We integrate seasoning lines for snack and bakery plants; every site has its own recipes.
We need a mobile spreader that rolls up to a conveyor and sheds dry seasoning over its belt.

1. Volume is 25 a year, built to order. Works cost should be about 9,000 euros each.
2. The belt runs 780 mm above the floor, with side guides up to 800. The conveyor is 900 wide over its frame, with 180 clear height underneath and 700 between its legs. We have access from one side only, with 100 free beyond the far side. Seasoning may fall 150 at most.
3. Cover 700 mm of belt at 25 to 180 litres an hour, adjustable while running. The dose should be even within 10 % across the width, for salt and for powders that lie steeply.
4. It holds 24 kg of salt (1.3 kg a litre), filled by hand over an edge no higher than 1,500.
5. It passes an 800 mm door, is no longer than 1,800, and weighs under 120 kg empty, so that one person can push it.
6. It works indoors, in the wet, with daily washdown, at 2 to 60 °C. Electrics are IP65. Whatever moves in the product comes out for washing without disturbing the drive.
7. Supply is 400 V three-phase through a 16 A five-pole plug. The line gives a run contact and a 4-20 mA signal through a six-pole industrial connector.
8. Guard openings follow ISO 13857, and emergency stops are in reach from both long sides.
9. People lean on things: 200 N down at the outer end and at the outer corner of the controls. Stowed supply cable may pull 150 N.
10. We expect a food-machinery builder with machining, sheet and tube work, welding and finishing, and with outside suppliers for castings, mouldings, printed parts, forgings, gears, coatings and catalogue components.

The designer's answer:

**Reaching over a belt from one side**

The belt decides the layout. The machine comes in from one side, spans a 900 mm frame and must not tip when someone puts 200 N on its end.

A short base that stays beside the conveyor is the obvious start. Its front wheels would then stand about 0.97 m behind the tip, so the lean alone makes 194 N m. Balancing that takes some 40 kg placed half a metre behind those wheels, on a machine that one person has to push. The 180 mm under the conveyor is free, so I run the base beneath it instead. Two rails of 50 mm square tube have their tops at 125, and the front castors stand almost under the tip.

The front has no wide crossbar, only a short tie between the rails, with castor plates standing out sideways. With the wheels swung outward it is 2 × (200 + 35 + 40) = 550 wide, and passes between the legs. The wide crossbar is at the rear, outside the conveyor, and the rear castors stand behind it. Ahead of it, their brake pedals would trail under the plates just when the machine has been pushed up to the belt. Behind it, with the swivels 118 back, the pedals swing 8 clear of it and then stick out 69 past the plates, where a foot finds them.

Next, the hopper. One as long as the belt, over a dosing roller, would be simple, but it hangs 24 kg of salt about 0.6 m ahead of the posts (142 N m more), and people would fill it over the food. I put a short hopper beside the conveyor, nearly over the posts, and carry the seasoning out along a trough that reaches 951 mm beyond it.

With the lean, the trough puts 200 N × 1.09 m plus about 30 kg × 9.81 × 0.55 m on the posts, or 380 N m. The drive's weight behind the posts balances part of it. Its two side walls are 2 mm sheet, 138 high. Their webs alone have 2 × 2 × 138² / 6 = 12.7 cm³, which gives 30 MPa, where 304 yields at 205. Strength is easy; droop matters more. That is why the posts are 100 mm deep along the trough, though only 1.5 mm thick. Folded 4 mm angles pass the load into four M10 bolts.

**An even curtain from one end**

A screw feeds from one end, so a row of equal holes fails: the first ones take what they can and the far end starves. I cut a slot 820 long in the trough's round bottom and put a metering slide 0.5 mm below it. The screw pushes a bed of seasoning along the slide, and the bed spills over a slanted edge. The edge draws back toward the tip so that the bed's section shrinks evenly to nothing over 780 mm. Each length then sheds the same share at any speed, so speed sets only the dose. Each end of the slide adjusts from -6 to +20 mm on a scale, because every recipe has its own slope.

The screw is 50 mm across on a 20 mm core. Under the hopper its pitch is 26, which leaves 40 cm³ a turn after the flight's own volume. Nine tenths full, that is 36 cm³ × 93 rpm × 60 = 200 litres an hour, and 22 at 10 rpm. Beyond the hopper the pitch is 50, so the flight runs about half full and leaves room for a sloping bed. An acetal block closes the hopper's mouth round the screw, so only what the flights carry leaves.

**One motor, two shafts**

Salt bridges, so the hopper needs an agitator. A second gearmotor and inverter would add cost and mass; a chain from 15 to 30 teeth drives it from the screw's shaft at half speed.

A 0.37 kW motor at 1,400 rpm gives 2.5 N m. Through a 15:1 worm reducer at 75 % that is 28 N m at the screw, and 45 at the inverter's limit. I estimate that screw and agitator need 15 in a full hopper of salt. The chain pulls 28 / 0.0305 = 0.92 kN, and 1.5 kN in a stall, against a working load of 2.6. The Oldham coupling is good for 40 N m, 80 peak. It also takes up offset and tilt, so the welded case needs no machining after welding. Each drive shaft runs in two 6204 bearings behind two lip seals, with a weep hole between seals and bearings.

**Wet salt, at this price**

Wet chloride favours 316, and I have yet to ask the buyer about paying for it. Until then the cost aim decides for 304, with brushed product faces, and the site has to rinse off salt daily. For the same reason the gearmotor is a standard painted one, kept outside the product area, instead of a smooth stainless unit.

At 25 a year nothing pays for a mould or press tool. Nearly everything is laser-cut sheet, folded where needed, or sawn tube, TIG welded. Turning and milling are left mainly for shafts, bearing and seal seats, the end plate and a few acetal pieces; only the shafts' seats and seal lands are ground. The trough grid's acetal rails are nearly 0.9 m long and grow in a hot wash, so they have 2 mm free at each end, and the outer screw holes in the walls are slots.

**Building it and taking it apart**

The stand is welded first, then trough, walls, hopper and case front as one body, which is bolted to the posts. The bearing cartridges go in from behind, then chain, drive plate, gearmotor and cover.

For washing, the end plate comes off (three dome nuts, two bolts, two screws), and the screw untwists from a bayonet and slides out at the tip. That needs over a metre of free floor, so it happens away from the line. For the agitator, the hopper grid and two nuts come off. Bearing, boss and front journal pull forward, the rotor slides 23 mm off its rear hexagon and lifts out. The drive stays untouched.

The supply cable hangs on a hook behind the case. Motor, signal and guard-switch cables leave through glands under the control box and are tied together there. The inverter sits on the motor in open air, so the sealed box holds only about 5 W of losses.

**Check against the brief**

- Volume and cost: not costed; the 9,000 euros need quotes before release. Tool-free sheet work, 304, one standard gearmotor and catalogue parts serve the aim.
- Conveyor: met. The lowest part to cross the guides is the end plate at 932 - 97 = 835. The base leaves 55 mm of the 180. With the spread centred on the belt, the tip stands 50 past the frame. The fall from the slide's edge is 121.
- Width and rate: met by calculation, 780 mm and 22 to 200 litres an hour. Products that only half fill the screw reach 112: missed, until they get a coarser feed flight. Motor cooling at the slowest speed is to be tested.
- Evenness: to be tested with trays for salt; I estimate 3 % at the slope the edge is laid out for, and 5 to 13 % near it, partly over the limit. Missed for steep powders and for products that only half fill the screw: I expect both to stray 25 to 40 % even after trimming. Before release, whatever strays over 10 %, salt included, needs a metering slide of its own, its edge laid out for the measured slope and fill and proved with trays. That costs an extra part and a changeover between such recipes. The model doesn't have these slides.
- Hopper: 24 kg, or 18.5 litres, fits only when filled to the rim, with nothing to spare. Up to the grid it holds about 14 litres, or 18 kg. The edge is at 1,342, so grid and rim can and must rise by 80.
- Size: met, 1,600 × 656 × 1,346. With the brake pedals trailing to the rear it is 1,669 long. With them swung outward it is 2 × (270 + 110) = 760 wide, which leaves 20 a side in the door.
- Mass: the budget is 85 kg and my sum by groups comes to 99; both pass the 120, to be weighed.
- Washing: met for screw and agitator; missed for the two short shaft ends that drive them, which stay in and are washed in place. Taking them out would open the drive, so before release I ask the buyer whether washing them in place will do. IP65 of the assembled electrics is to be tested. The chain case is only a drained guard with open seams.
- Temperature: to be tested. At 60 °C I expect 22 N m at the screw. The box runs about 4 K warmer, and its safety relay is rated to 65, so that margin is 1 K, too thin for an estimate; it takes a relay rated to 70.
- Supply and signals: met by a 16 A five-pole plug, and a six-pole connector for contact and 4-20 mA.
- Guards: met by size. The outlet grille's 8 mm slots lie 28 from the flight, where 20 is required. The trough grid's 4 mm slots lie 8 from it, where 2 is, and the hopper grid's 8 mm slots 58 from the paddles. Emergency stops: met, with one on the control box at the near side and one on the hopper's far side.
- Loads: met by calculation for walls, posts (380 / 23.7 = 16 MPa), bracket, hook and rear castor plates. Neither lean tips the machine: 21 N m at most, against over 150 from its weight. The folded feet between walls and deck bolts work harder than the walls and are to be tested. The box's bracket sees 51 N m of bending on a 10 × 42 section, 17 MPa, and about 37 N m of twist, some 31 MPa of shear; the 10 mm hook sees 150 × 81 / 98 = 124 MPa at worst. The 1.5 mm cover behind it is still to be worked out. With salt in the hopper and a lean on the controls, I estimate 0.95 kN on the rear castors. If one takes it all, its plate sees 0.95 × 153 = 145 N m, which a plain plate would put into the crossbar's 3 mm wall. Two ribs of 8 × 30 carry it over the crossbar's top instead; they alone have 2.4 cm³, which gives 61 MPa. The front plates have none. With the lean on the tip, one could put 0.65 × 115 = 75 N m into its rail's 2 mm wall, so they need ribs too.

On free castors the machine would roll away under someone who leans on it or fills it, so the two rear ones have brakes that lock wheel and swivel. How well they hold on a wet floor is to be tested. After the machine has been drawn back, their pedals lie under the plates, and it has to be pushed forward a little before they can be trodden down.

Two more weaknesses stay open. The shaft seals run on unhardened 304 and will wear it, so the lands need a hard coating. Changing those seals means taking the drive apart, which the buyer hasn't been asked about yet.

design.py (build123d, millimetres) builds the pieces and their assembly, and ends with product, the parts list, where each made piece names the folder of its shop programs. Its other words: bodies: what moves as one, the first standing still; joins: how the copies of a body hold; joints: a tree, each at 0 in the pose drawn; holds_by: the pair that keeps a setting, or hand, or load; flexible: thin and springy; stops: copies that meet at the end of a range; couples: gears, screws, belts and cables; rolls: how it runs on the floor; springs: their two ends; cables: drawn only; order: each copy with the way it comes from, and how far; show: about six seconds of the product at work; slack: loose by nature, but captive; along: threaded on before the wire is fixed; carries: the load of its use; yearly: how many are made in a year; spec: the ratings, loads, sizes and flows of such a product; drives: what moves each axis; tools: tool points with their payload; unit: two parts of one bought reducer or screw; tolerances: datums, sizes and fits that matter, by piece. Part 1 of 3:

FILE: design.py
"""Mobile cantilever screw spreader: a screw draws seasoning from an agitated hopper and sheds it as a curtain over a slanted edge."""
import cmath
import math
from functools import cache

from build123d import *


# ---------------------------------------------------------------- stand
TUBE, TUBE_WALL, TUBE_R = 50, 2, 3
CAP_T = 2
BASE_TOP = 125
RAIL_Y, RAIL_END = 95, 1361
RAIL_L = RAIL_END - CAP_T
TIE_L = 2 * RAIL_Y - TUBE
CROSSBAR_L, CROSSBAR_WALL = 652, 3  # the rear castor plates and their ribs twist it
VENT_D = 3  # lets the weld gas out of a closed tube
PLATE_L, PLATE_T = 105, 12
REAR_SWIVEL, REAR_PLATE_END = 118, 41  # from crossbar to swivel, so that the brake pedals swing 8 clear; and from swivel to the plate's end
PLATE_RIB, PLATE_RIB_Y = (130, 8, 30), 35  # length, thickness, height; they carry the rear plates' moment over the crossbar's top
PEDAL = (108, 38)  # reach from the swivel, and width; its corners turn at 110
FRONT_CASTOR_Y, FRONT_PLATE = 200, (-80, 42)  # the plate's edges, outward from the swivel
REAR_CASTOR_Y, REAR_PLATE = 270, (-50, 50)
CASTOR_PITCH = (80, 60)  # EN 12532 top plate
CASTOR_HOLES, CROSSWISE_HOLES = ([(u * a / 2, v * b / 2) for u in (-1, 1) for v in (-1, 1)] for a, b in (CASTOR_PITCH, CASTOR_PITCH[::-1]))
CASTOR_H, CASTOR_T, WHEEL_D, WHEEL_W, TRAIL = BASE_TOP - PLATE_T, 2.5, 80, 34, 35
POST_X, POST_W = 1124, 100
POST_WALL, POST_CAP_T = 1.5, 10
DECK_Z = 880
POST_L = DECK_Z - POST_CAP_T - BASE_TOP
DECK_BOLT_DX = 31
SOCKET_X, SOCKET_Z, SOCKET_FOOT, PAD_T = 1126, 814, (52, 82), 6
SOCKET_D, SOCKET_ENTRY, SOCKET_END = 54, 27, 36
SOCKET_HOLES = [(x, y) for x in (-20, 20) for y in (-35, 35)]  # heavy-duty connector housing, size 6B

# ---------------------------------------------------------------- trough; heights ending in _H count from the screw's axis
SCREW_Z = 932
SHEET, THIN, THICK = 2, 1.5, 3
DECK_H, RIM_H = DECK_Z - SCREW_Z, 86
TIP_X, HOPPER_X, CASE_X = -18, 933, 1190
WALL_Y, FOOT_Y, RIM_Y, RIM_X = 55, 120, 74, 15
INSIDE_Y = WALL_Y - SHEET
BETWEEN_Y = INSIDE_Y - 0.15  # what goes in between the welded walls
ANGLE_T, ANGLE_R, ANGLE_X, ANGLE_H = 4, 5, (56, 1189), 19
ANGLE_SCREWS = [(88, 3), (88, -23), (480, -8), (800, -8), (1097, -8)]
ANGLE_STUD = (1131, -28)
DECK_BOLT_XS = (POST_X - DECK_BOLT_DX, POST_X + DECK_BOLT_DX)
END_T, END_LOW_H, END_HOLE = 20, -97, (22, -62)
END_BOLT_H, END_SCREW_H = 69, -22
END_TAPS = [(END_BOLT_H, 8, 6.8, 13, 17), (END_SCREW_H, 5, 4.2, 7.5, 10)]  # height, thread, core drill and their depths
END_STUDS = [(0, 42), (-33, -32), (33, -32)]
END_CHAMFER = 3  # clears the flange's weld beads
FLANGE_X, FLANGE_T, FLANGE_H = TIP_X + END_T, 5, (-42, 58)
TROUGH_X, TROUGH_R, FLANK = FLANGE_X + FLANGE_T, 28, 60  # round-bottomed vee
SLOT_X, SLOT_LIP, SLOT_ANGLE = (40, 860), (-22, 12), 56  # its ends, its far lip at each in degrees from the bottom, its width
RIB_X, RIB_H = 887, 18
# The screw pushes a bed of product along the slide, and what lies outside a 35 degree slope from the edge falls off.
# The edge (x, y) is laid out so that the bed's section shrinks evenly to nothing: each length sheds the same share at any speed.
SLIDE_EDGE = [(10, 0), (80, 0), (103, -3), (142, -6), (197, -9), (275, -13), (392, -18), (626, -27), (743, -32.5), (860, -39), (884, -39)]
SLIDE_X = (SLIDE_EDGE[0][0], SLIDE_EDGE[-1][0])
SLIDE_GAP, SLIDE_WEB_Y, SLIDE_HEEL_Y = 0.5, 29, 98
SLIDE_RANGE = (-6, 20)  # across the trough; each end is set for the product's slope and fill
SLIDE_STUD_XS, SLIDE_STUD_Y = (110, 470, 830), 86
SLIDE_TAB, TICK_PITCH, TICK = (40, 150), 2, 0.3  # a grip's width and reach, and its scale
GRILLE_X, GRILLE_Y, GRILLE_LIP_H = (-3, RIB_X - 1), (-121, 20), -34
GRILLE_SLOT, GRILLE_PITCH, GRILLE_SLOTS = (60, 8), 11, 78  # 28 from the flight (ISO 13857)
GRILLE_BOLT_XS, GRILLE_BOLT_Y = (24, 443, 862), -98
CHOKE_X = 885
CHOKE_L = HOPPER_X + THICK - CHOKE_X  # it runs on under the hopper's front
GRID_H, GRID_X = 33, (TROUGH_X + 0.2, CHOKE_X - 0.2)
GRID_RAIL = 20
RAIL_GROWTH = 2  # of each end of the acetal rails in a hot wash
GRID_RAIL_H = GRID_H + SHEET + GRID_RAIL / 2
GRID_SCREW_XS = (23, 446, 869)
CHOKE_SCREW = (921, 62)
ROD_D, ROD_X, ROD_LEG, ROD_BEND = 5.7, (6, 930), 44, 9
KNUCKLE_D, KNUCKLE_WALL, KNUCKLE_L = 8, 1, 30
HINGE_Y, HINGE_H = -RIM_Y - KNUCKLE_D / 2, RIM_H - KNUCKLE_D / 2
FIXED_KNUCKLES, LID_KNUCKLES, COVER_KNUCKLES = (16, 285, 895.5), (315.5, 865), (46.5, 254.5)
ROD_PIN_D, ROD_PIN_X = 2, FIXED_KNUCKLES[-1] + KNUCKLE_L / 2  # through the rod and its last knuckle
LID_X, LID_W, LID_HEEL = (315.5, 895), 156, 2
SENSOR_GAP = 1.5  # both guard switches are sure of 304 to 2.3 or more
LID_SWITCH_AT, LID_SWITCH_D, LID_SWITCH_L = (sum(LID_X) / 2, 69), 12, 50  # it looks up at the lid's overhang
LUG, LUG_H = 28, 60
COVER_X, COVER_LIP = (-12, 313), 5
ANGLE_EDGE = (FOOT_Y + HINGE_Y, HINGE_H - DECK_H - SHEET - ANGLE_T)  # where the open lid leans, from its rod
LID_OPEN = 270 - math.degrees(math.atan2(*ANGLE_EDGE) + math.asin((KNUCKLE_D / 2 + THIN) / math.hypot(*ANGLE_EDGE)))
SEAT_W, SEAT_T = 12, 4  # under the rim, behind the fixed knuckles
LIP_TIP = (KNUCKLE_D / 2, COVER_LIP)  # meets the hinge strip when the cover is open
COVER_OPEN = 90 + math.degrees(math.atan2(*LIP_TIP) - math.asin((SHEET + SEAT_T - KNUCKLE_D / 2) / math.hypot(*LIP_TIP)))

# ---------------------------------------------------------------- hopper and agitator
AGITATOR_H, KNEE_H, TOP_H = 184, 182, 410
HOPPER_Y, CASE_Y, KNEE_R = 110, 112, 20
HOPPER_L = CASE_X - HOPPER_X - THICK
HOPPER_MID = CASE_X - HOPPER_L / 2
RIM_HOLES = [(x, 388) for x in (-112, 112)]
CARRIER_SCREWS = [(x, 199) for x in (-77, 77)]
GUARD_H, GUARD_LOCK = 330, (-85, 347)  # hopper grid
LEDGE_W, FLAG_W, FLAG_WINDOW = 18, 40, (22, 15)
SENSOR_AT, SENSOR_FACE_Y, TARGET = (25, 371), 86, 24
STATION_AT, STATION, STATION_LUG, STATION_HOLES = (1045, 275), (68, 53), 4, [(-43, 0), (43, 0)]  # emergency stop on the far side
BOSS_T, BOSS_R, BOSS_EAR, BOSS_HOLES = 9, 30, 10, [(x * 63.5 / 2, 0) for x in (-1, 1)]  # PFL 202 flange
FLANGETTES_T, CUP_D, CUP_DEPTH, INSERT_D = 4, 44, 5, 40  # its two pressed halves and their SB 202 insert
RECESS = (CUP_D + 0.2, CUP_DEPTH + 0.5, 2.4)  # centres the rear cup on the seal: diameter, depth, chamfer
JOURNAL_D, BOSS_SEAL_D, INSERT_SCREW = 15, 24, 13.5
ROTOR_TUBE, ROTOR_WALL, ROTOR_X = 25, 2.5, (961, 1187)
ROTOR_HUB_D, ROTOR_HUB_L = 30, 32
ROTOR_TUBE_L = ROTOR_X[1] - ROTOR_X[0] - 2 * ROTOR_HUB_L
DRIVE_HEX, HEX_PLAY, HEX_L, HEX_PILOT = 17, 0.1, 22, (17.3, 26)  # about 100 MPa when the agitator stalls at 90 N m
ARM_T, ARM_HUB, ARM_R = 6, 38, 80
ARMS = [(1008, 60), (1074, 180), (1140, 300)]  # place and angle
PADDLE, SWEEP_R = (72, 24, 32), 88  # edge, root, height

# ---------------------------------------------------------------- screw
CORE_D, CORE_WALL, CORE_X = 20, 2.5, (22, 1143)
FLIGHT_T, SCREW_D = 2, 50.2
COLLAR_D, COLLAR_L, COLLAR_FLOOR = 32, 44, 6
FEED_PITCH, FEED_TURNS, COLLAR_TURNS = 26, 9, 1.5  # the spreading flight runs half full
FLIGHTS = {"collar": (9, FEED_PITCH, COLLAR_TURNS), "feed": (15, FEED_PITCH, FEED_TURNS), "spreading": (15, 50, 16.75)}  # depth, pitch, turns
PIN_D, PIN_X, BAYONET_TURN = 6, 1175, 40
BAYONET_W, BAYONET_ENTRY, BAYONET_FLOOR = 6.2, (3.4, 12.4), 4.5
SPIGOT_D = CORE_D - 2 * CORE_WALL - 0.3
SPRING_WIRE, SPRING_ENDS, SPRING_FREE, SPRING_L = 1.6, (21, 12), 24, 16  # conical, 4 N/mm
SPRING_GROOVE = (SPRING_ENDS[0] + 0.2, (COLLAR_FLOOR + 0.2, COLLAR_FLOOR + 2))  # its wide end coil snaps in here

# ---------------------------------------------------------------- drive; lengths count from the case's front face
CASE_LOW_H, CASE_FLANGE, CASE_L, SEAM_H = -117, 32, 102, -86
DRIVE_T, DRIVE_TOP_H = 8, 128
PILLAR_D, PILLAR_L = 16, CASE_L - DRIVE_T - THICK
PILLARS = [(-75, 61), (88, 45), (-94, 2), (94, 2), (-36, -92), (36, -92)]  # the upper far one clears the motor flange
FLANGE_SCREWS = [(21, h) for h in (378, 345, 197, -85)]
COVER_SCREWS = [(56, h) for h in (269, 108)]
STRAP_T = 4
TOP_SCREWS = [(22, y) for y in (-74, 74)]
SHAFT_D, OUTPUT_D, FIT = 20, 18, 0.03
BEARING_D, BEARING_W, BEARING_AT = 47, 14, (23, 45)  # 6204
SEAL_D, SEAL_W, SEAL_AT = 35, 7, (2, 11)
CIRCLIP_AT = BEARING_AT[1] + BEARING_W + 0.2  # DIN 472 groove
HOUSING_PCD, HOUSING_FLANGE, PILOT_D, WEEP_AT = 78, 11, 42, 20.5
NOSE, AGITATOR_END, SCREW_END = -25, 93, 116
KEY_W, KEY_DEPTH, AGITATOR_KEY, SCREW_KEY = 6, 3.5, (76, 28), (87, 50)  # DIN 6885 A: middle and length
COUPLING_AT, COUPLING_D, COUPLING_HUB, COUPLING_GAP, TONGUE = 93, 53, 24, 15, (12, 6)  # Oldham coupling
LINK, LINKS, ROLLER_D, LINK_H, TEETH = 12.7, 52, 8.5, 11.8, (15, 30)  # ISO 606 08B-1
PITCH_R = [LINK / 2 / math.sin(math.pi / z) for z in TEETH]
SPROCKET_AT, HUB_D, HUB_L, TOOTH_W = 65, 45, 15, 7
PUCK_D, PUCK_L, PUCK_H, PUCK_THROW = 50, 25, 98, 12
REDUCER_REACH, WORM_Y, RATIO = 97, 40, 15  # size 40 worm reducer
REDUCER_PCD, REDUCER_PILOT, REDUCER_FLANGE = 87, 60, 7  # its long output flange
MOTOR_H, MOTOR_PAD = 70, (85, 64)  # its flange, and the face and middle of its terminal box
INVERTER = (124, 190, 80)  # it stands on the terminal box, with its fins in the open air
INVERTER_SCREWS, INVERTER_FLOOR = [(x, y) for x in (-32, 32) for y in (-28, 28)], 6
INVERTER_ENTRIES = [(20, 28, 16), (-20, 28, 20)]  # across, out, thread
HOOK_D, HOOK_H, HOOK_L, HOOK_LEG, HOOK_RISE, HOOK_BEND = 10, 357, 86, 80, 26, 15

# ---------------------------------------------------------------- control box; x across, y up, z out from the middle of its back
BOX_W, BOX_H, BOX_D = 180, 310, 150
BOX_X, BOX_Y, BOX_Z = 1415, -118, 915
BRACKET_T, BRACKET_W, BRACKET_H = 10, 42, -83
BRACKET_BOLTS = [(-82, BRACKET_H), (-58, BRACKET_H)]
BOX_STUDS = [(-60, -66), (60, -66), (25, 125)]  # on both faces of the back, which has no holes
OPENING, COLLAR_RISE = (153, 283), 20
DOOR_AT, DOOR_D, GASKET_T = 159, 18, 6
LOCK_AT, LOCK_D, LOCK_FLATS = (-54, 0), 16, 13.9
BOX_HINGE, BOX_HINGE_YS, LEAF_T = (BOX_W / 2 + 3, 155.25), (-80, 80), 3
LEAF_L, LEAF_HOLES = 120, (-35, 35)
HINGE_SCREW_YS = [y + d for y in BOX_HINGE_YS for d in LEAF_HOLES]
HINGE_SCREW_AT = (141, 166)  # in the box and in the door
PANEL, PANEL_AT = (140, 270), THIN + 5.2
DIN_RAILS = [(-24, 68, 86), (-12, -58, 78)]  # x, y, length
DIN_SCREWS = [(x + side * (length / 2 - 9), y) for x, y, length in DIN_RAILS for side in (-1, 1)]
WALL_SEAL, SEALED = 1.2, 1  # flat seals under glands, controls and lock: free and squeezed
CONTROL_D, CONTROL_L, MAIN_SWITCH_L = 22, 50, 65  # IEC 60947-5-1 holes of 22.3
CONTROL_KEY = ((0, 12.8), (-1.5, 1.5), (-THIN - SEALED, -SEALED))
CONTROLS = {"Emergency stop": (118, 105), "Reset button": (118, 50), "Start button": (62, 105), "Stop button": (62, 50),
            "Speed knob": (6, 105), "Mode switch": (6, 50), "Main switch": (-70, 87)}  # y, z
GLANDS = [(62, 100, 20, 9), (-58, 118, 20, 9), (-24, 118, 16, 7), (4, 118, 12, 5), (30, 118, 12, 5),
          (-24, 80, 16, 7), (6, 80, 12, 5)]  # x, z, thread, cable
BOX_EARTH, DOOR_EARTH, BACK_EARTH, BODY_EARTH = (-60, 46), (45, -115), (-50, -125), (1266, 30)
BUNDLE = [(0, 4.5, 9), (-3.5, -3, 7), (-2.5, -9, 5), (0, -13.5, 5), (3.5, -3, 7), (2.5, -9, 5)]  # cables tied together under the box: across, up, diameter

# ---------------------------------------------------------------- standard parts
CLEAR = {4: 4.5, 5: 5.5, 6: 6.6, 8: 9, 10: 11}
HEXAGON = {5: (8, 3.5, 4.7), 6: (10, 4, 5.2), 8: (13, 5.3, 6.8), 10: (16, 6.4, 8.4)}  # across flats, head, nut
WASHER = {6: (6.4, 12, 1.6), 8: (8.4, 16, 1.6), 10: (10.5, 20, 2)}
CORD, GROOVE_W, GROOVE_DEPTH, PILOT_RING = 2, 3, 1.5, 48  # O-rings round the pilots and their face grooves
BLIND_NUT = 6.35
CLINCH = {4: (5.4, 7.9, 2), 5: (6.4, 8.7, 2), 6: (8.7, 11, 4)}

# ---------------------------------------------------------------- turned outlines as (diameter, z)
LAND_D, SEAT_D, HUB_SEAT_D = SHAFT_D - FIT, SHAFT_D + 0.01, SHAFT_D - 0.01  # ground: under the seals, k6 under the bearings, h6 under the hubs
INSERT_SEAT_D, NOSE_D = JOURNAL_D - 0.01, 19.8
STUB = [(NOSE_D, -2), (LAND_D, -1), (LAND_D, BEARING_AT[0] - 1), (SEAT_D, BEARING_AT[0] - 1), (SEAT_D, BEARING_AT[0] + BEARING_W),
        (26, BEARING_AT[0] + BEARING_W), (26, BEARING_AT[1]), (SEAT_D, BEARING_AT[1]), (SEAT_D, 60), (HUB_SEAT_D, 60)]
# The cones of stub and collar, and of tip journal and bush, each lift a screw that lies up to 5.5 low in the trough.
SCREW_STUB, AGITATOR_STUB = ([(tip, NOSE), (NOSE_D, NOSE + cone), *STUB, (HUB_SEAT_D, end - 0.5), (19, end)]
                             for tip, cone, end in ((13, 5.5, SCREW_END), (16, 2, AGITATOR_END)))
HOUSING_OUT = [(PILOT_D - 1, 0), (PILOT_D, 0.5), (PILOT_D, THICK), (95, THICK), (95, HOUSING_FLANGE), (58, HOUSING_FLANGE), (58, 63), (56, 64)]
HOUSING_IN = [(28, 0), (28, SEAL_AT[0]), (SEAL_D, SEAL_AT[0]), (SEAL_D, 18), (SEAL_D + 1, 18.5), (41, 18.5), (41, BEARING_AT[0]),
              (BEARING_D, BEARING_AT[0]), (BEARING_D, 63.2), (BEARING_D + 1, 64)]
CIRCLIP_GROOVE = (49.5, 1.85)
COLLAR_OUT = [(13, -20), (SPIGOT_D, -19), (SPIGOT_D, 0), (COLLAR_D - 1, 0), (COLLAR_D, 0.5), (COLLAR_D, COLLAR_L - 0.5), (COLLAR_D - 1, COLLAR_L)]
COLLAR_IN = [(0, COLLAR_FLOOR), (SHAFT_D, COLLAR_FLOOR), (SHAFT_D, COLLAR_L - 3.5), (SHAFT_D + 4, COLLAR_L)]
TIP_JOURNAL = [(8, -34), (15.8, -27), (15.8, -12), (CORE_D, -12), (CORE_D, 0), (SPIGOT_D, 0), (SPIGOT_D, 19), (13, 20)]
BUSH_SEAT, BUSH_L = 24, 15
BUSH_PIN_D, BUSH_PIN_H, BUSH_PIN_DEPTHS = 4, 20, (8.5, 2.5)  # keeps the bush from turning; its holes in end plate and bush
BUSH_OUT = [(23, -BUSH_L), (BUSH_SEAT + 0.08, 1 - BUSH_L), (BUSH_SEAT + 0.08, 0), (55.6, 0), (55.6, FLANGE_T - 1), (54, FLANGE_T)]
BUSH_IN = [(16, -BUSH_L), (16, FLANGE_T - 3), (20, FLANGE_T)]
JOURNAL_END = ROTOR_X[0] - HOPPER_X + HEX_L
FRONT_JOURNAL = [(13, -31), (INSERT_SEAT_D, -29), (INSERT_SEAT_D, THICK + 2), (NOSE_D, THICK + 2), (NOSE_D, JOURNAL_END - 2), (16, JOURNAL_END)]
ROTOR_HUB = [(18, -8), (19.7, -7), (19.7, 0), (ROTOR_HUB_D, 0), (ROTOR_HUB_D, ROTOR_HUB_L - 1), (ROTOR_HUB_D - 2, ROTOR_HUB_L)]
ROTOR_SOCKET = [(HEX_PILOT[0], ROTOR_HUB_L - HEX_PILOT[1]), (HEX_PILOT[0], ROTOR_HUB_L - 0.5), (HEX_PILOT[0] + 1, ROTOR_HUB_L)]
PILLAR_TAP = (6, 5, 12, 16)  # thread, core drill and their depths
SPACER = (SEAL_D - 0.2, 28, SEAL_AT[1] - SEAL_AT[0] - SEAL_W)

X, Y, Z = Vector(1, 0, 0), Vector(0, 1, 0), Vector(0, 0, 1)
SIDES = (-1, 1)  # near, far
CUT = Mode.SUBTRACT


# ================================================================ features
def ring(pcd, count, first):
    """Points on a bolt circle."""
    turns = [math.radians(first + 360 * k / count) for k in range(count)]
    return [(pcd / 2 * math.cos(a), pcd / 2 * math.sin(a)) for a in turns]


HOUSING_STUDS, REDUCER_SCREWS = ring(HOUSING_PCD, 4, 45), ring(REDUCER_PCD, 4, 45)


def both(half):
    return -half, half


def block(xs, ys, zs, mode=Mode.ADD):
    with Locations(tuple(sum(span) / 2 for span in (xs, ys, zs))):
        Box(*(abs(b - a) for a, b in (xs, ys, zs)), mode=mode)


def boss(d, z0, z1, spots=((0, 0),), plane=Plane.XY, mode=Mode.ADD):
    with Locations(*(plane.location * Pos(u, v, (z0 + z1) / 2) for u, v in spots)):
        Cylinder(d / 2, abs(z1 - z0), mode=mode)


def holes(d, spots=((0, 0),), plane=Plane.XY, span=both(600)):
    boss(d, *span, spots, plane, CUT)


def slab(w, h, r, z0, z1, at=(0, 0), mode=Mode.ADD):
    with BuildSketch(Plane.XY.offset(z0)) as outline:
        with Locations(at):
            RectangleRounded(w, h, r)
    extrude(outline.sketch, z1 - z0, mode=mode)


def turned(outside, inside=None, plane=Plane.XY, mode=Mode.ADD):
    """Revolves outlines of (diameter, z) about the plane's normal."""
    inside = inside or [(0, outside[-1][1])]
    points = [(inside[0][0], outside[0][1]), *outside, *reversed(inside)]
    with BuildSketch(Plane(plane.origin, plane.x_dir, -plane.y_dir)) as half:
        Polygon(*dict.fromkeys((d / 2, z) for d, z in points), align=None)
    revolve(half.sketch, Axis(plane.origin, plane.z_dir), mode=mode)


def blind_thread(mouth, way, d, core, depth, drilled):
    point = core / 2 / math.tan(math.radians(70))
    turned([(d, 0), (d, depth), (core, depth), (core, drilled), (0, drilled + point)], plane=Plane(mouth, z_dir=way), mode=CUT)


def hexagon(flats, z0, z1, mode=Mode.ADD):
    with BuildSketch(Plane.XY.offset(z0)) as outline:
        RegularPolygon(flats / 2, 6, major_radius=False)
    extrude(outline.sketch, z1 - z0, mode=mode)


def folded(plane, line, t, r, span):
    """Sheet of thickness t along a mid-line, bent at its corners with inside radius r, and extruded over span."""
    points = [Vector(p) for p in line]
    normals = [(b - a).normalized().rotate(Axis.Z, 90) for a, b in zip(points, points[1:])]
    mitres = [normals[0], *((m + n) / (1 + m.dot(n)) for m, n in zip(normals, normals[1:])), normals[-1]]
    right, left = ([p + m * (side * t / 2) for p, m in zip(points, mitres)] for side in SIDES)
    with BuildSketch(plane.offset(span[0])) as section:
        Polygon(*right, *reversed(left), align=None)
        for k, (m, n) in enumerate(zip(normals, normals[1:]), 1):
            inner, outer = (left[k], right[k]) if m.cross(n).Z > 0 else (right[k], left[k])
            fillet(section.vertices().sort_by_distance(inner)[0], r)
            fillet(section.vertices().sort_by_distance(outer)[0], r + t)
    extrude(section.sketch, span[1] - span[0], dir=plane.z_dir)


def box_tube(w, h, length, wall=TUBE_WALL):
    slab(w, h, TUBE_R - TUBE_WALL + wall, 0, length)
    slab(w - 2 * wall, h - 2 * wall, TUBE_R - TUBE_WALL, 0, length, mode=CUT)


def blunt(piece, *corners):
    """Rounds the corners of a level sheet that a hand or hip may meet."""
    fillet([piece.edges().filter_by(Axis.Z).sort_by_distance(corner)[0] for corner in corners], 3)


def ring_groove(bore, face, way):
    """A face groove for an O-ring of this bore."""
    low, high = sorted((face, face + way * GROOVE_DEPTH))
    turned(*([(bore + CORD + w, low), (bore + CORD + w, high)] for w in (GROOVE_W, -GROOVE_W)), mode=CUT)


def tray(floor, rim):
    """Four walls folded from one blank to the control box's outline; the long walls close the corners."""
    # The corner seams and their reliefs are welded shut; they are drawn as folded
    way = math.copysign(1, rim - floor)
    mid, flat = floor + way * THIN / 2, floor + way * 2.5 * THIN
    for plane, half, other in ((Plane.XZ, BOX_W / 2, BOX_H / 2), (Plane.YZ, BOX_H / 2, BOX_W / 2)):
        wall = half - THIN / 2
        folded(plane, [(-wall, rim), (-wall, mid), (wall, mid), (wall, rim)], THIN, THIN, both(other - 2.5 * THIN))
    for sx in SIDES:
        for sy in SIDES:
            block((sx * (BOX_W / 2 - 2.5 * THIN), sx * BOX_W), (sy * (BOX_H / 2 - 2.5 * THIN), sy * BOX_H), (floor, rim), CUT)
    for side in SIDES:
        block((side * (BOX_W / 2 - THIN), side * BOX_W / 2), both(BOX_H / 2), (flat, rim))
        block(both(BOX_W / 2 - THIN - 0.3), (side * (BOX_H / 2 - THIN), side * BOX_H / 2), (flat, rim))


# ================================================================ stand
def make_rail():
    with BuildPart() as rail:
        box_tube(TUBE, TUBE, RAIL_L)
        holes(VENT_D, [(0, RAIL_L / 2)], Plane.XZ, (0, TUBE))
    return rail.part


def make_tie():
    with BuildPart() as tie:
        box_tube(TUBE, TUBE, TIE_L)
        holes(VENT_D, [(0, TIE_L / 2)], Plane.XZ, (0, TUBE))
    return tie.part


def make_crossbar():
    with BuildPart() as bar:
        box_tube(TUBE, TUBE, CROSSBAR_L, CROSSBAR_WALL)
        holes(VENT_D, [(0, CROSSBAR_L / 2)], Plane.XZ, (0, TUBE))
    return bar.part


def make_post():
    with BuildPart() as post:
        box_tube(POST_W, TUBE, POST_L, POST_WALL)
    return post.part


def make_tube_cap():
    with BuildPart() as cap:
        slab(TUBE, TUBE, TUBE_R, 0, CAP_T)
    return cap.part


def castor_plate(along, edges):
    with BuildPart() as plate:
        block(along, edges, (0, PLATE_T))
    return plate.part


def make_front_castor_plate():
    return castor_plate(both(PLATE_L / 2), FRONT_PLATE)


def make_rear_castor_plate():
    with BuildPart() as plate:
        add(castor_plate((-REAR_SWIVEL, REAR_PLATE_END), REAR_PLATE))
        blunt(plate, *((REAR_PLATE_END, y, 0) for y in REAR_PLATE))
    return plate.part


def make_plate_rib():
    length, thick, height = PLATE_RIB
    with BuildPart() as rib:
        with BuildSketch(Plane.XZ) as outline:
            Polygon((0, 0), (length, 0), (length, 8), (length - 50, height), (0, height), align=None)
            fillet(outline.vertices().group_by(Axis.Y)[-1], 5)
        extrude(amount=thick / 2, both=True)
    return rib.part


def make_post_cap():
    with BuildPart() as cap:
        slab(POST_W, TUBE, TUBE_R, 0, POST_CAP_T)
        holes(10, [(x, 0) for x in both(DECK_BOLT_DX)])
    return cap.part


def make_connector_pad():
    with BuildPart() as pad:
        slab(SOCKET_FOOT[0] + 4, SOCKET_FOOT[1] + 4, 4, 0, PAD_T)
        holes(5, SOCKET_HOLES)
    return pad.part


# ================================================================ trough
def foot_holes(side):
    """The near foot carries the outlet grille, the far one has the slots of the slide."""
    holes(CLEAR[10], [(x, side * RAIL_Y) for x in DECK_BOLT_XS])
    with BuildSketch() as cuts:
        if side < 0:
            with Locations(*((x, GRILLE_BOLT_Y) for x in GRILLE_BOLT_XS)):
                Circle(CLEAR[6] / 2 + 0.2)
        else:
            with Locations(*((x, SLIDE_STUD_Y + sum(SLIDE_RANGE) / 2) for x in SLIDE_STUD_XS)):
                SlotOverall(SLIDE_RANGE[1] - SLIDE_RANGE[0] + 6.4, CLEAR[6] + 0.4, rotation=90)
    extrude(cuts.sketch, DECK_H, mode=CUT)


def side_wall(side, rim_from, foot_from=None):
    """A channel with its flanges outward; the rim flange carries hinges and hopper."""
    y, low, high = side * (WALL_Y - SHEET / 2), DECK_H + SHEET / 2, RIM_H - SHEET / 2
    with BuildPart() as wall:
        folded(Plane.YZ, [(side * FOOT_Y, low), (y, low), (y, high), (side * RIM_Y, high)], SHEET, SHEET, (TIP_X, CASE_X))
        block((TIP_X, rim_from), both(FOOT_Y), (RIM_H - 3 * SHEET, RIM_H), CUT)
        block((TIP_X, rim_from - SHEET), (side * INSIDE_Y, side * WALL_Y), (RIM_H - 3 * SHEET, RIM_H))
        if foot_from:
            block((TIP_X, foot_from), both(FOOT_Y), (DECK_H, DECK_H + 3 * SHEET), CUT)
        foot_holes(side)
        holes(CLINCH[6][0], ANGLE_SCREWS, Plane.XZ)
        holes(CLEAR[8], [(TIP_X + END_T / 2, END_BOLT_H)], Plane.XZ)
        holes(CLEAR[5], [(TIP_X + END_T / 2, END_SCREW_H), CHOKE_SCREW, (GRID_SCREW_XS[1], GRID_RAIL_H)], Plane.XZ)
        with BuildSketch(Plane.XZ):
            with Locations(*((x, GRID_RAIL_H) for x in GRID_SCREW_XS[::2])):
                SlotOverall(5 + 2 * RAIL_GROWTH, CLEAR[5])
        extrude(amount=WALL_Y, both=True, mode=CUT)
        blunt(wall, (foot_from or TIP_X, side * FOOT_Y, low), (CASE_X, side * FOOT_Y, low))
    return wall.part


def make_near_side_wall():
    return side_wall(-1, RIM_X)


def make_far_side_wall():
    return side_wall(1, HOPPER_X, FLANGE_X)


def deck_angle(side):
    y, low = side * (WALL_Y + ANGLE_T / 2), DECK_H + SHEET + ANGLE_T / 2
    with BuildPart() as angle:
        folded(Plane.YZ, [(side * FOOT_Y, low), (y, low), (y, ANGLE_H)], ANGLE_T, ANGLE_R, ANGLE_X)
        blunt(angle, *((x, side * FOOT_Y, low) for x in ANGLE_X))
        foot_holes(side)
        holes(CLEAR[6] + 0.4, ANGLE_SCREWS, Plane.XZ)
        holes(CLEAR[8], [ANGLE_STUD], Plane.XZ)
    return angle.part


def make_near_deck_angle():
    return deck_angle(-1)


def make_far_deck_angle():
    return deck_angle(1)


def make_trough():
    slope, mid_r = math.radians(FLANK), TROUGH_R + SHEET / 2
    y, apex = INSIDE_Y - SHEET / 2 * math.sin(slope), -mid_r / math.cos(slope)
    with BuildPart() as trough:
        folded(Plane.YZ, [(-y, apex + y * math.tan(slope)), (0, apex), (y, apex + y * math.tan(slope))], SHEET, TROUGH_R, (TROUGH_X, CASE_X))
        with BuildSketch(Plane.YZ.offset(SLOT_X[0])) as wedge:
            Polygon(*((Y * -r).rotate(Axis.Z, -SLOT_LIP[0] - angle) for r, angle in ((10, 0), (10, SLOT_ANGLE), (40, SLOT_ANGLE), (40, 0))), align=None)
        add(Solid.extrude_linear_with_rotation(wedge.sketch.face(), X * SLOT_X[0], X * (SLOT_X[1] - SLOT_X[0]), SLOT_LIP[0] - SLOT_LIP[1]), mode=CUT)
    return trough.part


def make_trough_rib():
    """Props the trough behind its slot, and shuts the room under it against fingers."""
    slope, r = math.radians(FLANK), TROUGH_R + SHEET
    apex = -r / math.cos(slope)
    with BuildSketch() as vee:
        Polygon((0, apex), *((y, apex + INSIDE_Y * math.tan(slope)) for y in (INSIDE_Y, -INSIDE_Y)), align=None)
        fillet(vee.vertices().sort_by(Axis.Y)[0], r)
    with BuildPart() as rib:
        block(both(INSIDE_Y), (DECK_H, RIB_H), (0, SHEET))
        extrude(vee.sketch, SHEET, mode=CUT)
    return rib.part


def make_trough_flange():
    with BuildPart() as flange:
        block(both(INSIDE_Y), FLANGE_H, (0, FLANGE_T))
        holes(2 * TROUGH_R)
    return flange.part


def make_end_plate():
    with BuildPart() as plate:
        block(both(BETWEEN_Y), (END_LOW_H, RIM_H), (-END_T, 0))
        chamfer(plate.edges().filter_by(Axis.Y).group_by(Axis.Z)[-1], END_CHAMFER)
        holes(CLEAR[6] + 0.4, END_STUDS)
        holes(END_HOLE[0], [(0, END_HOLE[1])])
        turned([(BUSH_SEAT, -BUSH_L - 1), (BUSH_SEAT, -0.5), (BUSH_SEAT + 1, 0)], mode=CUT)
        holes(BUSH_PIN_D, [(0, BUSH_PIN_H)], span=(-BUSH_PIN_DEPTHS[0], 0))
        for side in SIDES:
            for h, *thread in END_TAPS:
                blind_thread((side * BETWEEN_Y, h, -END_T / 2), X * -side, *thread)
    return plate.part


def make_tip_bush():
    with BuildPart() as bush:
        turned(BUSH_OUT, BUSH_IN)
        holes(BUSH_PIN_D + 0.5, [(0, BUSH_PIN_H)], span=(0, BUSH_PIN_DEPTHS[1]))
    return bush.part


def plain_slide():
    """A zed: its upper flange is the floor under the trough's slot, its foot is clamped under the far wall and has a grip at each end."""
    low, high = DECK_H - SHEET / 2, -TROUGH_R - SLIDE_GAP - 1.5 * SHEET
    half, reach = SLIDE_TAB[0] / 2, SLIDE_TAB[1]
    grips = [p for x in SLIDE_STUD_XS[::-2] for p in ((x + half, SLIDE_HEEL_Y), (x + half, reach), (x - half, reach), (x - half, SLIDE_HEEL_Y))]
    with BuildPart() as slide:
        folded(Plane.YZ, [(-INSIDE_Y, high), (SLIDE_WEB_Y, high), (SLIDE_WEB_Y, low), (reach, low)], SHEET, SHEET, SLIDE_X)
        with BuildSketch() as plan:
            Polygon(*SLIDE_EDGE, (SLIDE_X[1], SLIDE_HEEL_Y), *grips, (SLIDE_X[0], SLIDE_HEEL_Y), align=None)
            fillet(plan.vertices().filter_by_position(Axis.Y, WALL_Y, reach), 4)
        extrude(amount=2 * DECK_H, mode=Mode.INTERSECT)
    return slide.part


def slide_ticks():
    """The ends of each tick on the grips; they are read against the edge of the far wall's foot."""
    return [[Vector(x + end, FOOT_Y - setting, DECK_H) for end in both(5 if setting % 10 else 10)]
            for x in SLIDE_STUD_XS[::2] for setting in range(SLIDE_RANGE[0], SLIDE_RANGE[1] + 1, TICK_PITCH)]


def make_metering_slide():
    with BuildPart() as slide:
        add(plain_slide())
        for a, b in slide_ticks():
            block((a.X, b.X), (a.Y - TICK / 2, a.Y + TICK / 2), (DECK_H - TICK, DECK_H), CUT)
    return slide.part


def make_outlet_grille():
    """Keeps fingers from the screw; its lip stands up under the slide."""
    low, lip = DECK_H - THIN / 2, GRILLE_Y[1] - THIN / 2
    with BuildPart() as grille:
        folded(Plane.YZ, [(GRILLE_Y[0], low), (lip, low), (lip, GRILLE_LIP_H)], THIN, THIN, GRILLE_X)
        blunt(grille, *((x, GRILLE_Y[0], low) for x in GRILLE_X))
        block((GRILLE_X[0], TROUGH_X + 1), both(WALL_Y), both(100), CUT)
        with BuildSketch():
            with Locations(((TROUGH_X + RIB_X) / 2, 2 - INSIDE_Y + GRILLE_SLOT[0] / 2)), GridLocations(GRILLE_PITCH, 0, GRILLE_SLOTS, 1):
                SlotOverall(*GRILLE_SLOT, rotation=90)
        extrude(amount=2 * DECK_H, mode=CUT)
        holes(CLINCH[6][0], [(x, GRILLE_BOLT_Y) for x in GRILLE_BOLT_XS])
    return grille.part


def make_switch_lug():
    with BuildPart() as lug:
        block(both(LUG / 2), (0, LUG), (0, THICK))
        blunt(lug, *((x, LUG, 0) for x in both(LUG / 2)))
        holes(LID_SWITCH_D + 0.4, [(0, LID_SWITCH_AT[1] - WALL_Y)])
    return lug.part


def make_trough_grid():
    length = GRID_X[1] - GRID_X[0]
    with BuildPart() as grid:
        with BuildSketch():
            RectangleRounded(length, 2 * INSIDE_Y - 0.6, 3)
            with GridLocations(107, 8, 8, 8):
                SlotOverall(100, 4, mode=CUT)  # ISO 13857
        extrude(amount=SHEET)
    return grid.part


def make_grid_rail():
    with BuildPart() as rail:
        block((GRID_X[0] + RAIL_GROWTH, GRID_X[1] - RAIL_GROWTH), both(GRID_RAIL / 2), both(GRID_RAIL / 2))
        holes(5, [(x, 0) for x in GRID_SCREW_XS], Plane.XZ)
    return rail.part


CHOKE_FOOT = (TROUGH_R + 4, 1)
CHOKE_FLANK_H = CHOKE_FOOT[1] + (BETWEEN_Y - CHOKE_FOOT[0]) * math.tan(math.radians(FLANK))
CHOKE_TAP = (5, 4.2, 16, 19)


def make_choke_block():
    """Closes the hopper's mouth round the screw, so that only what the flights carry leaves."""
    half = [CHOKE_FOOT, (BETWEEN_Y, CHOKE_FLANK_H), (BETWEEN_Y, RIM_H - 0.5)]
    with BuildPart() as choke:
        with BuildSketch():
            Polygon(*half, *((-y, h) for y, h in reversed(half)), align=None)
            Circle(TROUGH_R, mode=CUT)
        extrude(amount=CHOKE_L)
        for side in SIDES:
            blind_thread((side * BETWEEN_Y, CHOKE_SCREW[1], CHOKE_SCREW[0] - CHOKE_X), X * -side, *CHOKE_TAP)
    return choke.part


def make_knuckle():
    with BuildPart() as knuckle:
        boss(KNUCKLE_D, 0, KNUCKLE_L)
        holes(KNUCKLE_D - 2 * KNUCKLE_WALL)
    return knuckle.part


def make_pinned_knuckle():
    with BuildPart() as knuckle:
        add(make_knuckle())
        holes(ROD_PIN_D, [(0, KNUCKLE_L / 2)], Plane.XZ)
    return knuckle.part


def make_knuckle_seat():
    with BuildPart() as seat:
        block((0, KNUCKLE_L - 2), (0, SEAT_W), (-SEAT_T, 0))
    return seat.part


def make_hinge_strip():
    """Carries two knuckles, and stops the open tip cover along its lip."""
    with BuildPart() as strip:
        block((FIXED_KNUCKLES[0] + 1, FIXED_KNUCKLES[1] + KNUCKLE_L - 1), (0, SEAT_W), (-SEAT_T, 0))
        for x in COVER_KNUCKLES:
            block((x - 1, x + KNUCKLE_L + 1), (0, 2), (-SEAT_T, 0), CUT)
    return strip.part


def bent_rod(d, corners, radius):
    with BuildPart() as rod:
        with BuildLine() as path:
            FilletPolyline(*corners, radius=radius)
        with BuildSketch(Plane(corners[0], z_dir=Vector(corners[1]) - Vector(corners[0]))):
            Circle(d / 2)
        sweep(path=path.wire())
        chamfer(rod.faces().filter_by(GeomType.PLANE).edges(), 0.5)
    return rod.part


def make_hinge_rod():
    with BuildPart() as rod:
        add(bent_rod(ROD_D, [(0, 0, -ROD_LEG), (0, 0, 0), (ROD_X[1] - ROD_X[0], 0, 0)], ROD_BEND))
        holes(ROD_PIN_D, [(ROD_PIN_X - ROD_X[0], 0)])
    return rod.part


def make_lid():
    with BuildPart() as lid:
        slab(LID_X[1] - LID_X[0], LID_W + LID_HEEL, 1.5, KNUCKLE_D / 2, KNUCKLE_D / 2 + THIN, (0, (LID_W - LID_HEEL) / 2))
    return lid.part


def make_tip_cover():
    mid = (KNUCKLE_D + THIN) / 2
    with BuildPart() as cover:
        folded(Plane.YZ, [(-mid, -COVER_LIP), (-mid, mid), (LID_W, mid)], THIN, THIN, COVER_X)
        block((COVER_X[0], RIM_X), (-10, -HINGE_Y - INSIDE_Y + 1), both(20), CUT)
        blunt(cover, *((x, LID_W, mid) for x in COVER_X))
    return cover.part


# ================================================================ hopper
def make_hopper_front():
    with BuildPart() as front:
        with BuildSketch():
            with Locations((0, (TOP_H + RIM_H - 10) / 2)):
                RectangleRounded(2 * CASE_Y, TOP_H - RIM_H + 10, 1.5)
            with Locations((0, RIM_H)):
                Rectangle(2 * RIM_Y + 1, 20, align=(Align.CENTER, Align.MAX), mode=CUT)
        extrude(amount=THICK)
        holes(PILOT_D + 0.2, [(0, AGITATOR_H)])
        holes(CLEAR[6], [GUARD_LOCK])
    return front.part


def hopper_side(side):
    y = side * (HOPPER_Y - SHEET / 2)
    with BuildPart() as wall:
        folded(Plane.YZ, [(y, TOP_H), (y, KNEE_H), (side * (WALL_Y + 1.5), RIM_H + 0.5)], SHEET, KNEE_R, both(HOPPER_L / 2))
        holes(CLEAR[8], RIM_HOLES, Plane.XZ)
        holes(CLEAR[5], CARRIER_SCREWS, Plane.XZ)
        if side > 0:
            holes(18.4, [SENSOR_AT], Plane.XZ)
    return wall.part


def make_near_hopper_side():
    return hopper_side(-1)


def make_far_hopper_side():
    return hopper_side(1)


def make_grid_carrier():
    """A ledge on two legs; its back lies on the hopper's side at y = 0."""
    x, h = CARRIER_SCREWS[1]
    with BuildPart() as carrier:
        folded(Plane.YZ, [(-SHEET / 2, h - 10), (-SHEET / 2, GUARD_H - SHEET / 2), (-LEDGE_W, GUARD_H - SHEET / 2)], SHEET, SHEET, both(x + 12))
        block(both(x - 12), both(20), (0, GUARD_H - 22), CUT)
        holes(CLEAR[5], CARRIER_SCREWS, Plane.XZ)
    return carrier.part


def make_hopper_grid():
    """Its bars span from ledge to ledge. One tab takes the locking screw; the flag covers the guard switch until its window rises in front of it.
    The notch behind the flag lets the grid past the switch; the ledge closes it to a slot of 5.5 (ISO 13857)."""
    front, half, mid = -HOPPER_L / 2, HOPPER_Y - SHEET - 1, THICK / 2
    flag, sensor_x, target = SENSOR_FACE_Y - SENSOR_GAP - mid, SENSOR_AT[0], SENSOR_AT[1] - GUARD_H - TARGET / 2
    lock_y = GUARD_LOCK[0]
    with BuildPart() as grid:
        with BuildSketch():
            RectangleRounded(HOPPER_L - 2, 2 * half, 3)
            with Locations((4, -17)), GridLocations(12, 86, 19, 2):
                SlotOverall(80, 8, rotation=90, mode=CUT)  # ISO 13857
        extrude(amount=THICK)
        block((front, front + 9), (lock_y - 14, lock_y + 14), both(5), CUT)
        folded(Plane.XZ, [(front + mid, 27), (front + mid, mid), (front + 11, mid)], THICK, THICK + 1, (-lock_y - 11, -lock_y + 11))
        block([sensor_x + x for x in both(FLAG_W / 2 + THICK)], (flag - 7.5, half), both(5), CUT)
        folded(Plane.YZ, [(flag - 10, mid), (flag, mid), (flag, target + TARGET)], THICK, THICK + 1, [sensor_x + x for x in both(FLAG_W / 2)])
        block([sensor_x + x for x in both(FLAG_WINDOW[0] / 2)], (0, half), (target - FLAG_WINDOW[1], target), CUT)
        holes(CLEAR[6], [(lock_y, GUARD_LOCK[1] - GUARD_H)], Plane.YZ)
    return grid.part


def oval():
    """The outline of a two-bolt flange."""
    ear = BOSS_HOLES[1][0]
    c = (BOSS_R - BOSS_EAR) / ear
    s = math.sqrt(1 - c * c)
    flank = [(ear + BOSS_EAR * c, BOSS_EAR * s), (BOSS_R * c, BOSS_R * s)]
    upper = [*flank, *((-x, y) for x, y in reversed(flank))]
    with BuildSketch() as outline:
        Polygon(*upper, *((x, -y) for x, y in reversed(upper)), align=None)
        Circle(BOSS_R)
        with Locations(*BOSS_HOLES):
            Circle(BOSS_EAR)
            Circle(CLEAR[6] / 2 + 0.2, mode=CUT)
    return outline.sketch


def boss_blank():
    with BuildPart() as blank:
        extrude(oval(), BOSS_T + THICK)
        holes(BOSS_SEAL_D)
    return blank.part


def make_agitator_boss():
    """Its pilot stands in the hopper's front and holds the seal; its recess takes the bearing's rear cup."""
    (d, depth, lead), end = RECESS, BOSS_T + THICK
    with BuildPart() as plate:
        add(boss_blank())
        turned([(100, BOSS_T), (100, end)], [(PILOT_D, BOSS_T), (PILOT_D, end)], mode=CUT)
        turned([(d + 2 * lead, 0), (d, lead), (d, depth), (BOSS_SEAL_D, depth), (BOSS_SEAL_D, end - 0.5), (BOSS_SEAL_D + 1, end)], mode=CUT)
        ring_groove(PILOT_RING, BOSS_T, -1)
    return plate.part


def make_agitator_tube():
    with BuildPart() as tube:
        boss(ROTOR_TUBE, 0, ROTOR_TUBE_L)
        holes(ROTOR_TUBE - 2 * ROTOR_WALL)
    return tube.part


def make_agitator_hub():
    """Welded all round into each end of the tube, which it seals."""
    with BuildPart() as hub:
        turned(ROTOR_HUB)
        turned(ROTOR_SOCKET, mode=CUT)
        hexagon(DRIVE_HEX, ROTOR_HUB_L - HEX_L - 1, ROTOR_HUB_L, CUT)
    return hub.part


def drive_hexagon(start):
    """Six flats on a shaft's end, for an agitator hub."""
    with BuildSketch(Plane.XY.offset(start)) as waste:
        Circle(SHAFT_D)
        RegularPolygon((DRIVE_HEX - HEX_PLAY) / 2, 6, major_radius=False, mode=CUT)
    extrude(waste.sketch, HEX_L, mode=CUT)


def make_agitator_arm():
    with BuildPart() as arm:
        with BuildSketch() as outline:
            Polygon((-14, 0), (14, 0), (5, ARM_R), (-5, ARM_R), align=None)
            Circle(ARM_HUB / 2)
            fillet(outline.vertices().group_by(Axis.Y)[-2], 6)
        extrude(amount=ARM_T / 2, both=True)
        holes(ROTOR_TUBE + 0.3)
    return arm.part


def make_paddle():
    edge, root, height = PADDLE
    with BuildPart() as paddle:
        with BuildSketch() as outline:
            Polygon((-root / 2, -height), (root / 2, -height), (edge / 2, 0), (-edge / 2, 0), align=None)
            fillet(outline.vertices(), 2)
        extrude(amount=THICK)
        block(both(ARM_T / 2 + 0.2), (-height, ARM_R - SWEEP_R), (0, THICK), CUT)
    return paddle.part


def make_agitator_journal():
    with BuildPart() as journal:
        turned(FRONT_JOURNAL)
        drive_hexagon(JOURNAL_END - HEX_L)
    return journal.part


# ================================================================ screw
def make_screw_core():
    with BuildPart() as core:
        boss(CORE_D, 0, CORE_X[1] - CORE_X[0])
        holes(CORE_D - 2 * CORE_WALL, span=both(CORE_X[1]))
    return core.part


def flight(depth, pitch, turns):
    """Right-handed flighting, bought cold-rolled by the metre and cut to length."""
    # Rolling thins its rim; it is drawn of one thickness
    with BuildPart() as helix:
        with BuildLine() as path:
            Helix(pitch, pitch * turns, (SCREW_D - depth) / 2)
        with BuildSketch(Plane(path.line @ 0, X, Y)):
            Rectangle(depth, FLIGHT_T)
        sweep(is_frenet=True)
    return helix.part


def make_collar_flight():
    return flight(*FLIGHTS["collar"])


def make_feed_flight():
    return flight(*FLIGHTS["feed"])


def make_spreading_flight():
    return flight(*FLIGHTS["spreading"])


def make_tip_journal():
    with BuildPart() as journal:
        turned(TIP_JOURNAL)
    return journal.part

def bayonet_slot():
    """An L seen from outside: across, and along the collar. The driving torque keeps the pin in the closed end."""
    seat, (inner, outer), r = PIN_X - CORE_X[1], BAYONET_ENTRY, BAYONET_W / 2
    with BuildSketch() as slot:
        Polygon((0, seat + r), (-inner, seat + r), (-inner, COLLAR_L + 6), (-outer, COLLAR_L + 6), (-outer, seat - r), (0, seat - r), align=None)
        fillet(slot.vertices().sort_by_distance((-outer, seat - r))[0], 2.2)
        with Locations((0, seat)):
            Circle(r)
    return slot.sketch


def make_bayonet_collar():
    with BuildPart() as collar:
        turned(COLLAR_OUT, COLLAR_IN)
        holes(SPRING_GROOVE[0], span=SPRING_GROOVE[1])
        for side in SIDES:
            extrude(Plane((0, side * BAYONET_FLOOR, 0), X * -side, Y * side) * bayonet_slot(), COLLAR_D, dir=Y * side, mode=CUT)
    return collar.part


def make_coupling_spring():
    """The room that its coils take."""
    wide, narrow = SPRING_ENDS
    with BuildPart() as spring:
        turned([(wide - SPRING_WIRE, 0), (wide, SPRING_WIRE / 2), (wide - SPRING_WIRE, SPRING_WIRE), (narrow, SPRING_L)],
               [(wide - 2 * SPRING_WIRE, 0), (narrow - 2 * SPRING_WIRE, SPRING_L)])
    return spring.part


# ================================================================ drive
def key_shape(shaft_d, middle, length, mode):
    with BuildSketch(Plane((0, shaft_d / 2 - KEY_DEPTH, middle), Z, Y)) as outline:
        SlotOverall(length, KEY_W)
    extrude(outline.sketch, KEY_W, mode=mode)


def make_screw_stub():
    with BuildPart() as stub:
        turned(SCREW_STUB)
        key_shape(SHAFT_D, *SCREW_KEY, CUT)
        holes(PIN_D, [(0, PIN_X - CASE_X)], Plane.XZ)
    return stub.part


def make_agitator_stub():
    with BuildPart() as stub:
        turned(AGITATOR_STUB)
        key_shape(SHAFT_D, *AGITATOR_KEY, CUT)
        drive_hexagon(NOSE)
    return stub.part


def make_bearing_housing():
    with BuildPart() as housing:
        turned(HOUSING_OUT, HOUSING_IN)
        holes(CIRCLIP_GROOVE[0], span=(CIRCLIP_AT, CIRCLIP_AT + CIRCLIP_GROOVE[1]))
        ring_groove(PILOT_RING, THICK, 1)
        holes(CLEAR[6] + 0.4, HOUSING_STUDS)
        holes(3, [(0, WEEP_AT)], Plane.XZ, (0, 50))
    return housing.part


def make_seal_spacer():
    with BuildPart() as spacer:
        boss(SPACER[0], 0, SPACER[2])
        holes(SPACER[1])
    return spacer.part


def make_case_wall():
    """The hopper's rear wall and the front of the drive case, flanged backward on both sides."""
    mid, y = THICK / 2, CASE_Y - THICK / 2
    with BuildPart() as wall:
        folded(Plane.XY, [(CASE_FLANGE, -y), (mid, -y), (mid, y), (CASE_FLANGE, y)], THICK, THICK + 1, (CASE_LOW_H, TOP_H))
        holes(PILOT_D + 0.2, [(0, 0), (0, AGITATOR_H)], Plane.YZ)
        holes(CLEAR[6], PILLARS, Plane.YZ)
        holes(CLEAR[5], FLANGE_SCREWS, Plane.XZ)
    return wall.part


def make_case_ledge():
    """Welded in between the wall's flanges, so that no bend relief opens the hopper to the chain."""
    with BuildPart() as ledge:
        block((THICK, CASE_FLANGE), both(CASE_Y - THICK), (-THICK, 0))
        fillet(ledge.edges().filter_by(Axis.Z).group_by(Axis.X)[0], THICK + 1.2)
        holes(CLINCH[5][0], TOP_SCREWS)
    return ledge.part


def make_case_tray():
    y, low = CASE_Y - THICK + THIN / 2, CASE_LOW_H + THIN / 2
    with BuildPart() as pan:
        folded(Plane.YZ, [(-y, SEAM_H - 1), (-y, low), (y, low), (y, SEAM_H - 1)], THIN, THIN, (CASE_FLANGE, CASE_L - DRIVE_T - 0.5))
        block((THICK, CASE_FLANGE), both(CASE_Y - 2 * THICK - 1), (CASE_LOW_H, CASE_LOW_H + THIN))
        block((THICK, CASE_FLANGE - THIN), both(CASE_Y - THICK), (CASE_LOW_H, CASE_LOW_H + THIN))
        fillet(pan.edges().filter_by(Axis.Z).group_by(Axis.X)[0], THICK + 1.2)
        holes(6, [(CASE_L / 2, 0)])  # drain
    return pan.part


def make_cover_strap():
    with BuildPart() as strap:
        with BuildSketch():
            with Locations((26, 148)):
                RectangleRounded(22, 486, 3)
            with Locations(*((x - 12, h) for x, h in COVER_SCREWS)):
                RectangleRounded(44, 20, 3)
        extrude(amount=STRAP_T)
        holes(5, FLANGE_SCREWS + COVER_SCREWS)
    return strap.part


def make_case_cover():
    y, rear = CASE_Y - THICK + THIN / 2, CASE_L - THIN / 2
    with BuildPart() as cover:
        folded(Plane.XY, [(CASE_FLANGE + 0.5, -y), (rear, -y), (rear, y), (CASE_FLANGE + 0.5, y)], THIN, THIN, (SEAM_H, TOP_H))
        block((CASE_L - DRIVE_T - 0.5, CASE_L), both(CASE_Y), (SEAM_H, DRIVE_TOP_H + 0.5), CUT)
        holes(CLEAR[5] + 0.5, COVER_SCREWS, Plane.XZ)
    return cover.part


def make_case_top():
    with BuildPart() as top:
        slab(CASE_L - 7, 2 * (CASE_Y - THICK + THIN), 2 * THIN, 0, THIN, ((CASE_L + 7) / 2, 0))
        holes(CLEAR[5] + 0.5, TOP_SCREWS)
    return top.part


def make_cable_hook():
    """Its leg is welded along the cover's back."""
    return bent_rod(HOOK_D, [(HOOK_D / 2, 0, -HOOK_LEG), (HOOK_D / 2, 0, 0), (HOOK_L, 0, 0), (HOOK_L, 0, HOOK_RISE)], HOOK_BEND)


def make_pillar():
    with BuildPart() as pillar:
        boss(PILLAR_D, 0, PILLAR_L)
        blind_thread((0, 0, 0), Z, *PILLAR_TAP)
        blind_thread((0, 0, PILLAR_L), -Z, *PILLAR_TAP)
    return pillar.part


def chain_pins(puck_y):
    """The pins of the chain, one link apart round screw sprocket, tensioner and agitator sprocket, as complex y + ih."""
    wheels = [(0j, PITCH_R[0]), (complex(puck_y, PUCK_H), -(PUCK_D + LINK_H) / 2), (AGITATOR_H * 1j, PITCH_R[1])]
    strands = [cmath.phase(b - a) - math.asin((rb - ra) / abs(b - a)) for (a, ra), (b, rb) in zip(wheels, wheels[1:] + wheels[:1])]
    line = []
    for k, (centre, r) in enumerate(wheels):
        wrap = (strands[k] - strands[k - 1]) % math.copysign(math.tau, r)
        line += [centre - 1j * cmath.rect(r, strands[k - 1] + wrap * n / 200) for n in range(201)]
    pins = [line[0]]
    for a, b in zip(line * 2, line[1:] + line):
        while abs(b - pins[-1]) >= LINK and len(pins) <= LINKS:
            way = (b - a) / abs(b - a)
            last = (pins[-1] - a) / way
            pins.append(a + way * (last.real + math.sqrt(LINK ** 2 - last.imag ** 2)))
    return pins


def taut():
    """Where the tensioner stands when the chain closes without slack."""
    tight, slack = 55, 74
    for _ in range(24):
        middle = (tight + slack) / 2
        pins = chain_pins(middle)
        tight, slack = (tight, middle) if pins[-1].imag < pins[0].imag else (middle, slack)
    return slack


PUCK_Y = taut()
PINS = chain_pins(PUCK_Y)[:LINKS]
PUCK_BOLT = (PUCK_Y, PUCK_H + PUCK_THROW)


def make_drive_plate():
    with BuildPart() as plate:
        slab(2 * (CASE_Y - THICK + THIN), DRIVE_TOP_H - CASE_LOW_H, 2, 0, DRIVE_T, (0, (DRIVE_TOP_H + CASE_LOW_H) / 2))
        holes(REDUCER_PILOT)
        holes(CLEAR[6] + 1, PILLARS)  # the coupling takes up what offset and tilt the plate has
        holes(8, [PUCK_BOLT, *BRACKET_BOLTS, *REDUCER_SCREWS])
    return plate.part


def make_chain_tensioner():
    with BuildPart() as puck:
        boss(PUCK_D, 0, PUCK_L)
        chamfer(puck.edges().sort_by(Axis.Z)[0], 1)
        holes(8.5, [(0, PUCK_THROW)])
    return puck.part


# ================================================================ control box
def make_box_bracket():
    """Its origin is the outer corner between the drive plate's back and the box's back."""
    studs = [(BOX_X - CASE_X - CASE_L + x, BOX_Z - SCREW_Z - BRACKET_H + y) for x, y in BOX_STUDS]
    with BuildPart() as bracket:
        block((0, studs[1][0] + 14), (0, BRACKET_T), both(BRACKET_W / 2))
        block((studs[2][0] - 13, studs[2][0] + 13), (0, BRACKET_T), (0, studs[2][1] + 14))
        holes(CLEAR[6] + 1, studs, Plane.XZ)
    return bracket.part


def make_bracket_foot():
    with BuildPart() as foot:
        block((BOX_Y + BRACKET_T, BRACKET_BOLTS[1][0] + 12), both(BRACKET_W / 2), (0, BRACKET_T))
        holes(CLEAR[8], [(y, 0) for y, _ in BRACKET_BOLTS])
    return foot.part


def make_control_box():
    with BuildPart() as box:
        tray(0, BOX_D)
        holes(CONTROL_D + 0.3, CONTROLS.values(), Plane.YZ, (0, BOX_W))
        for y, z in CONTROLS.values():
            block((BOX_W / 2 - THIN, BOX_W), (y, y + 13), (z - 1.6, z + 1.6), CUT)  # key notch
        holes(BLIND_NUT, [(y, HINGE_SCREW_AT[0]) for y in HINGE_SCREW_YS], Plane.YZ, (0, BOX_W))
        for x, z, thread, _ in GLANDS:
            holes(thread + 0.3, [(x, z)], Plane.XZ, (0, BOX_H))
    return box.part


def make_box_frame():
    with BuildPart() as frame:
        slab(BOX_W, BOX_H, 1, 0, THIN)
        slab(*OPENING, THIN, 0, THIN, mode=CUT)
    return frame.part
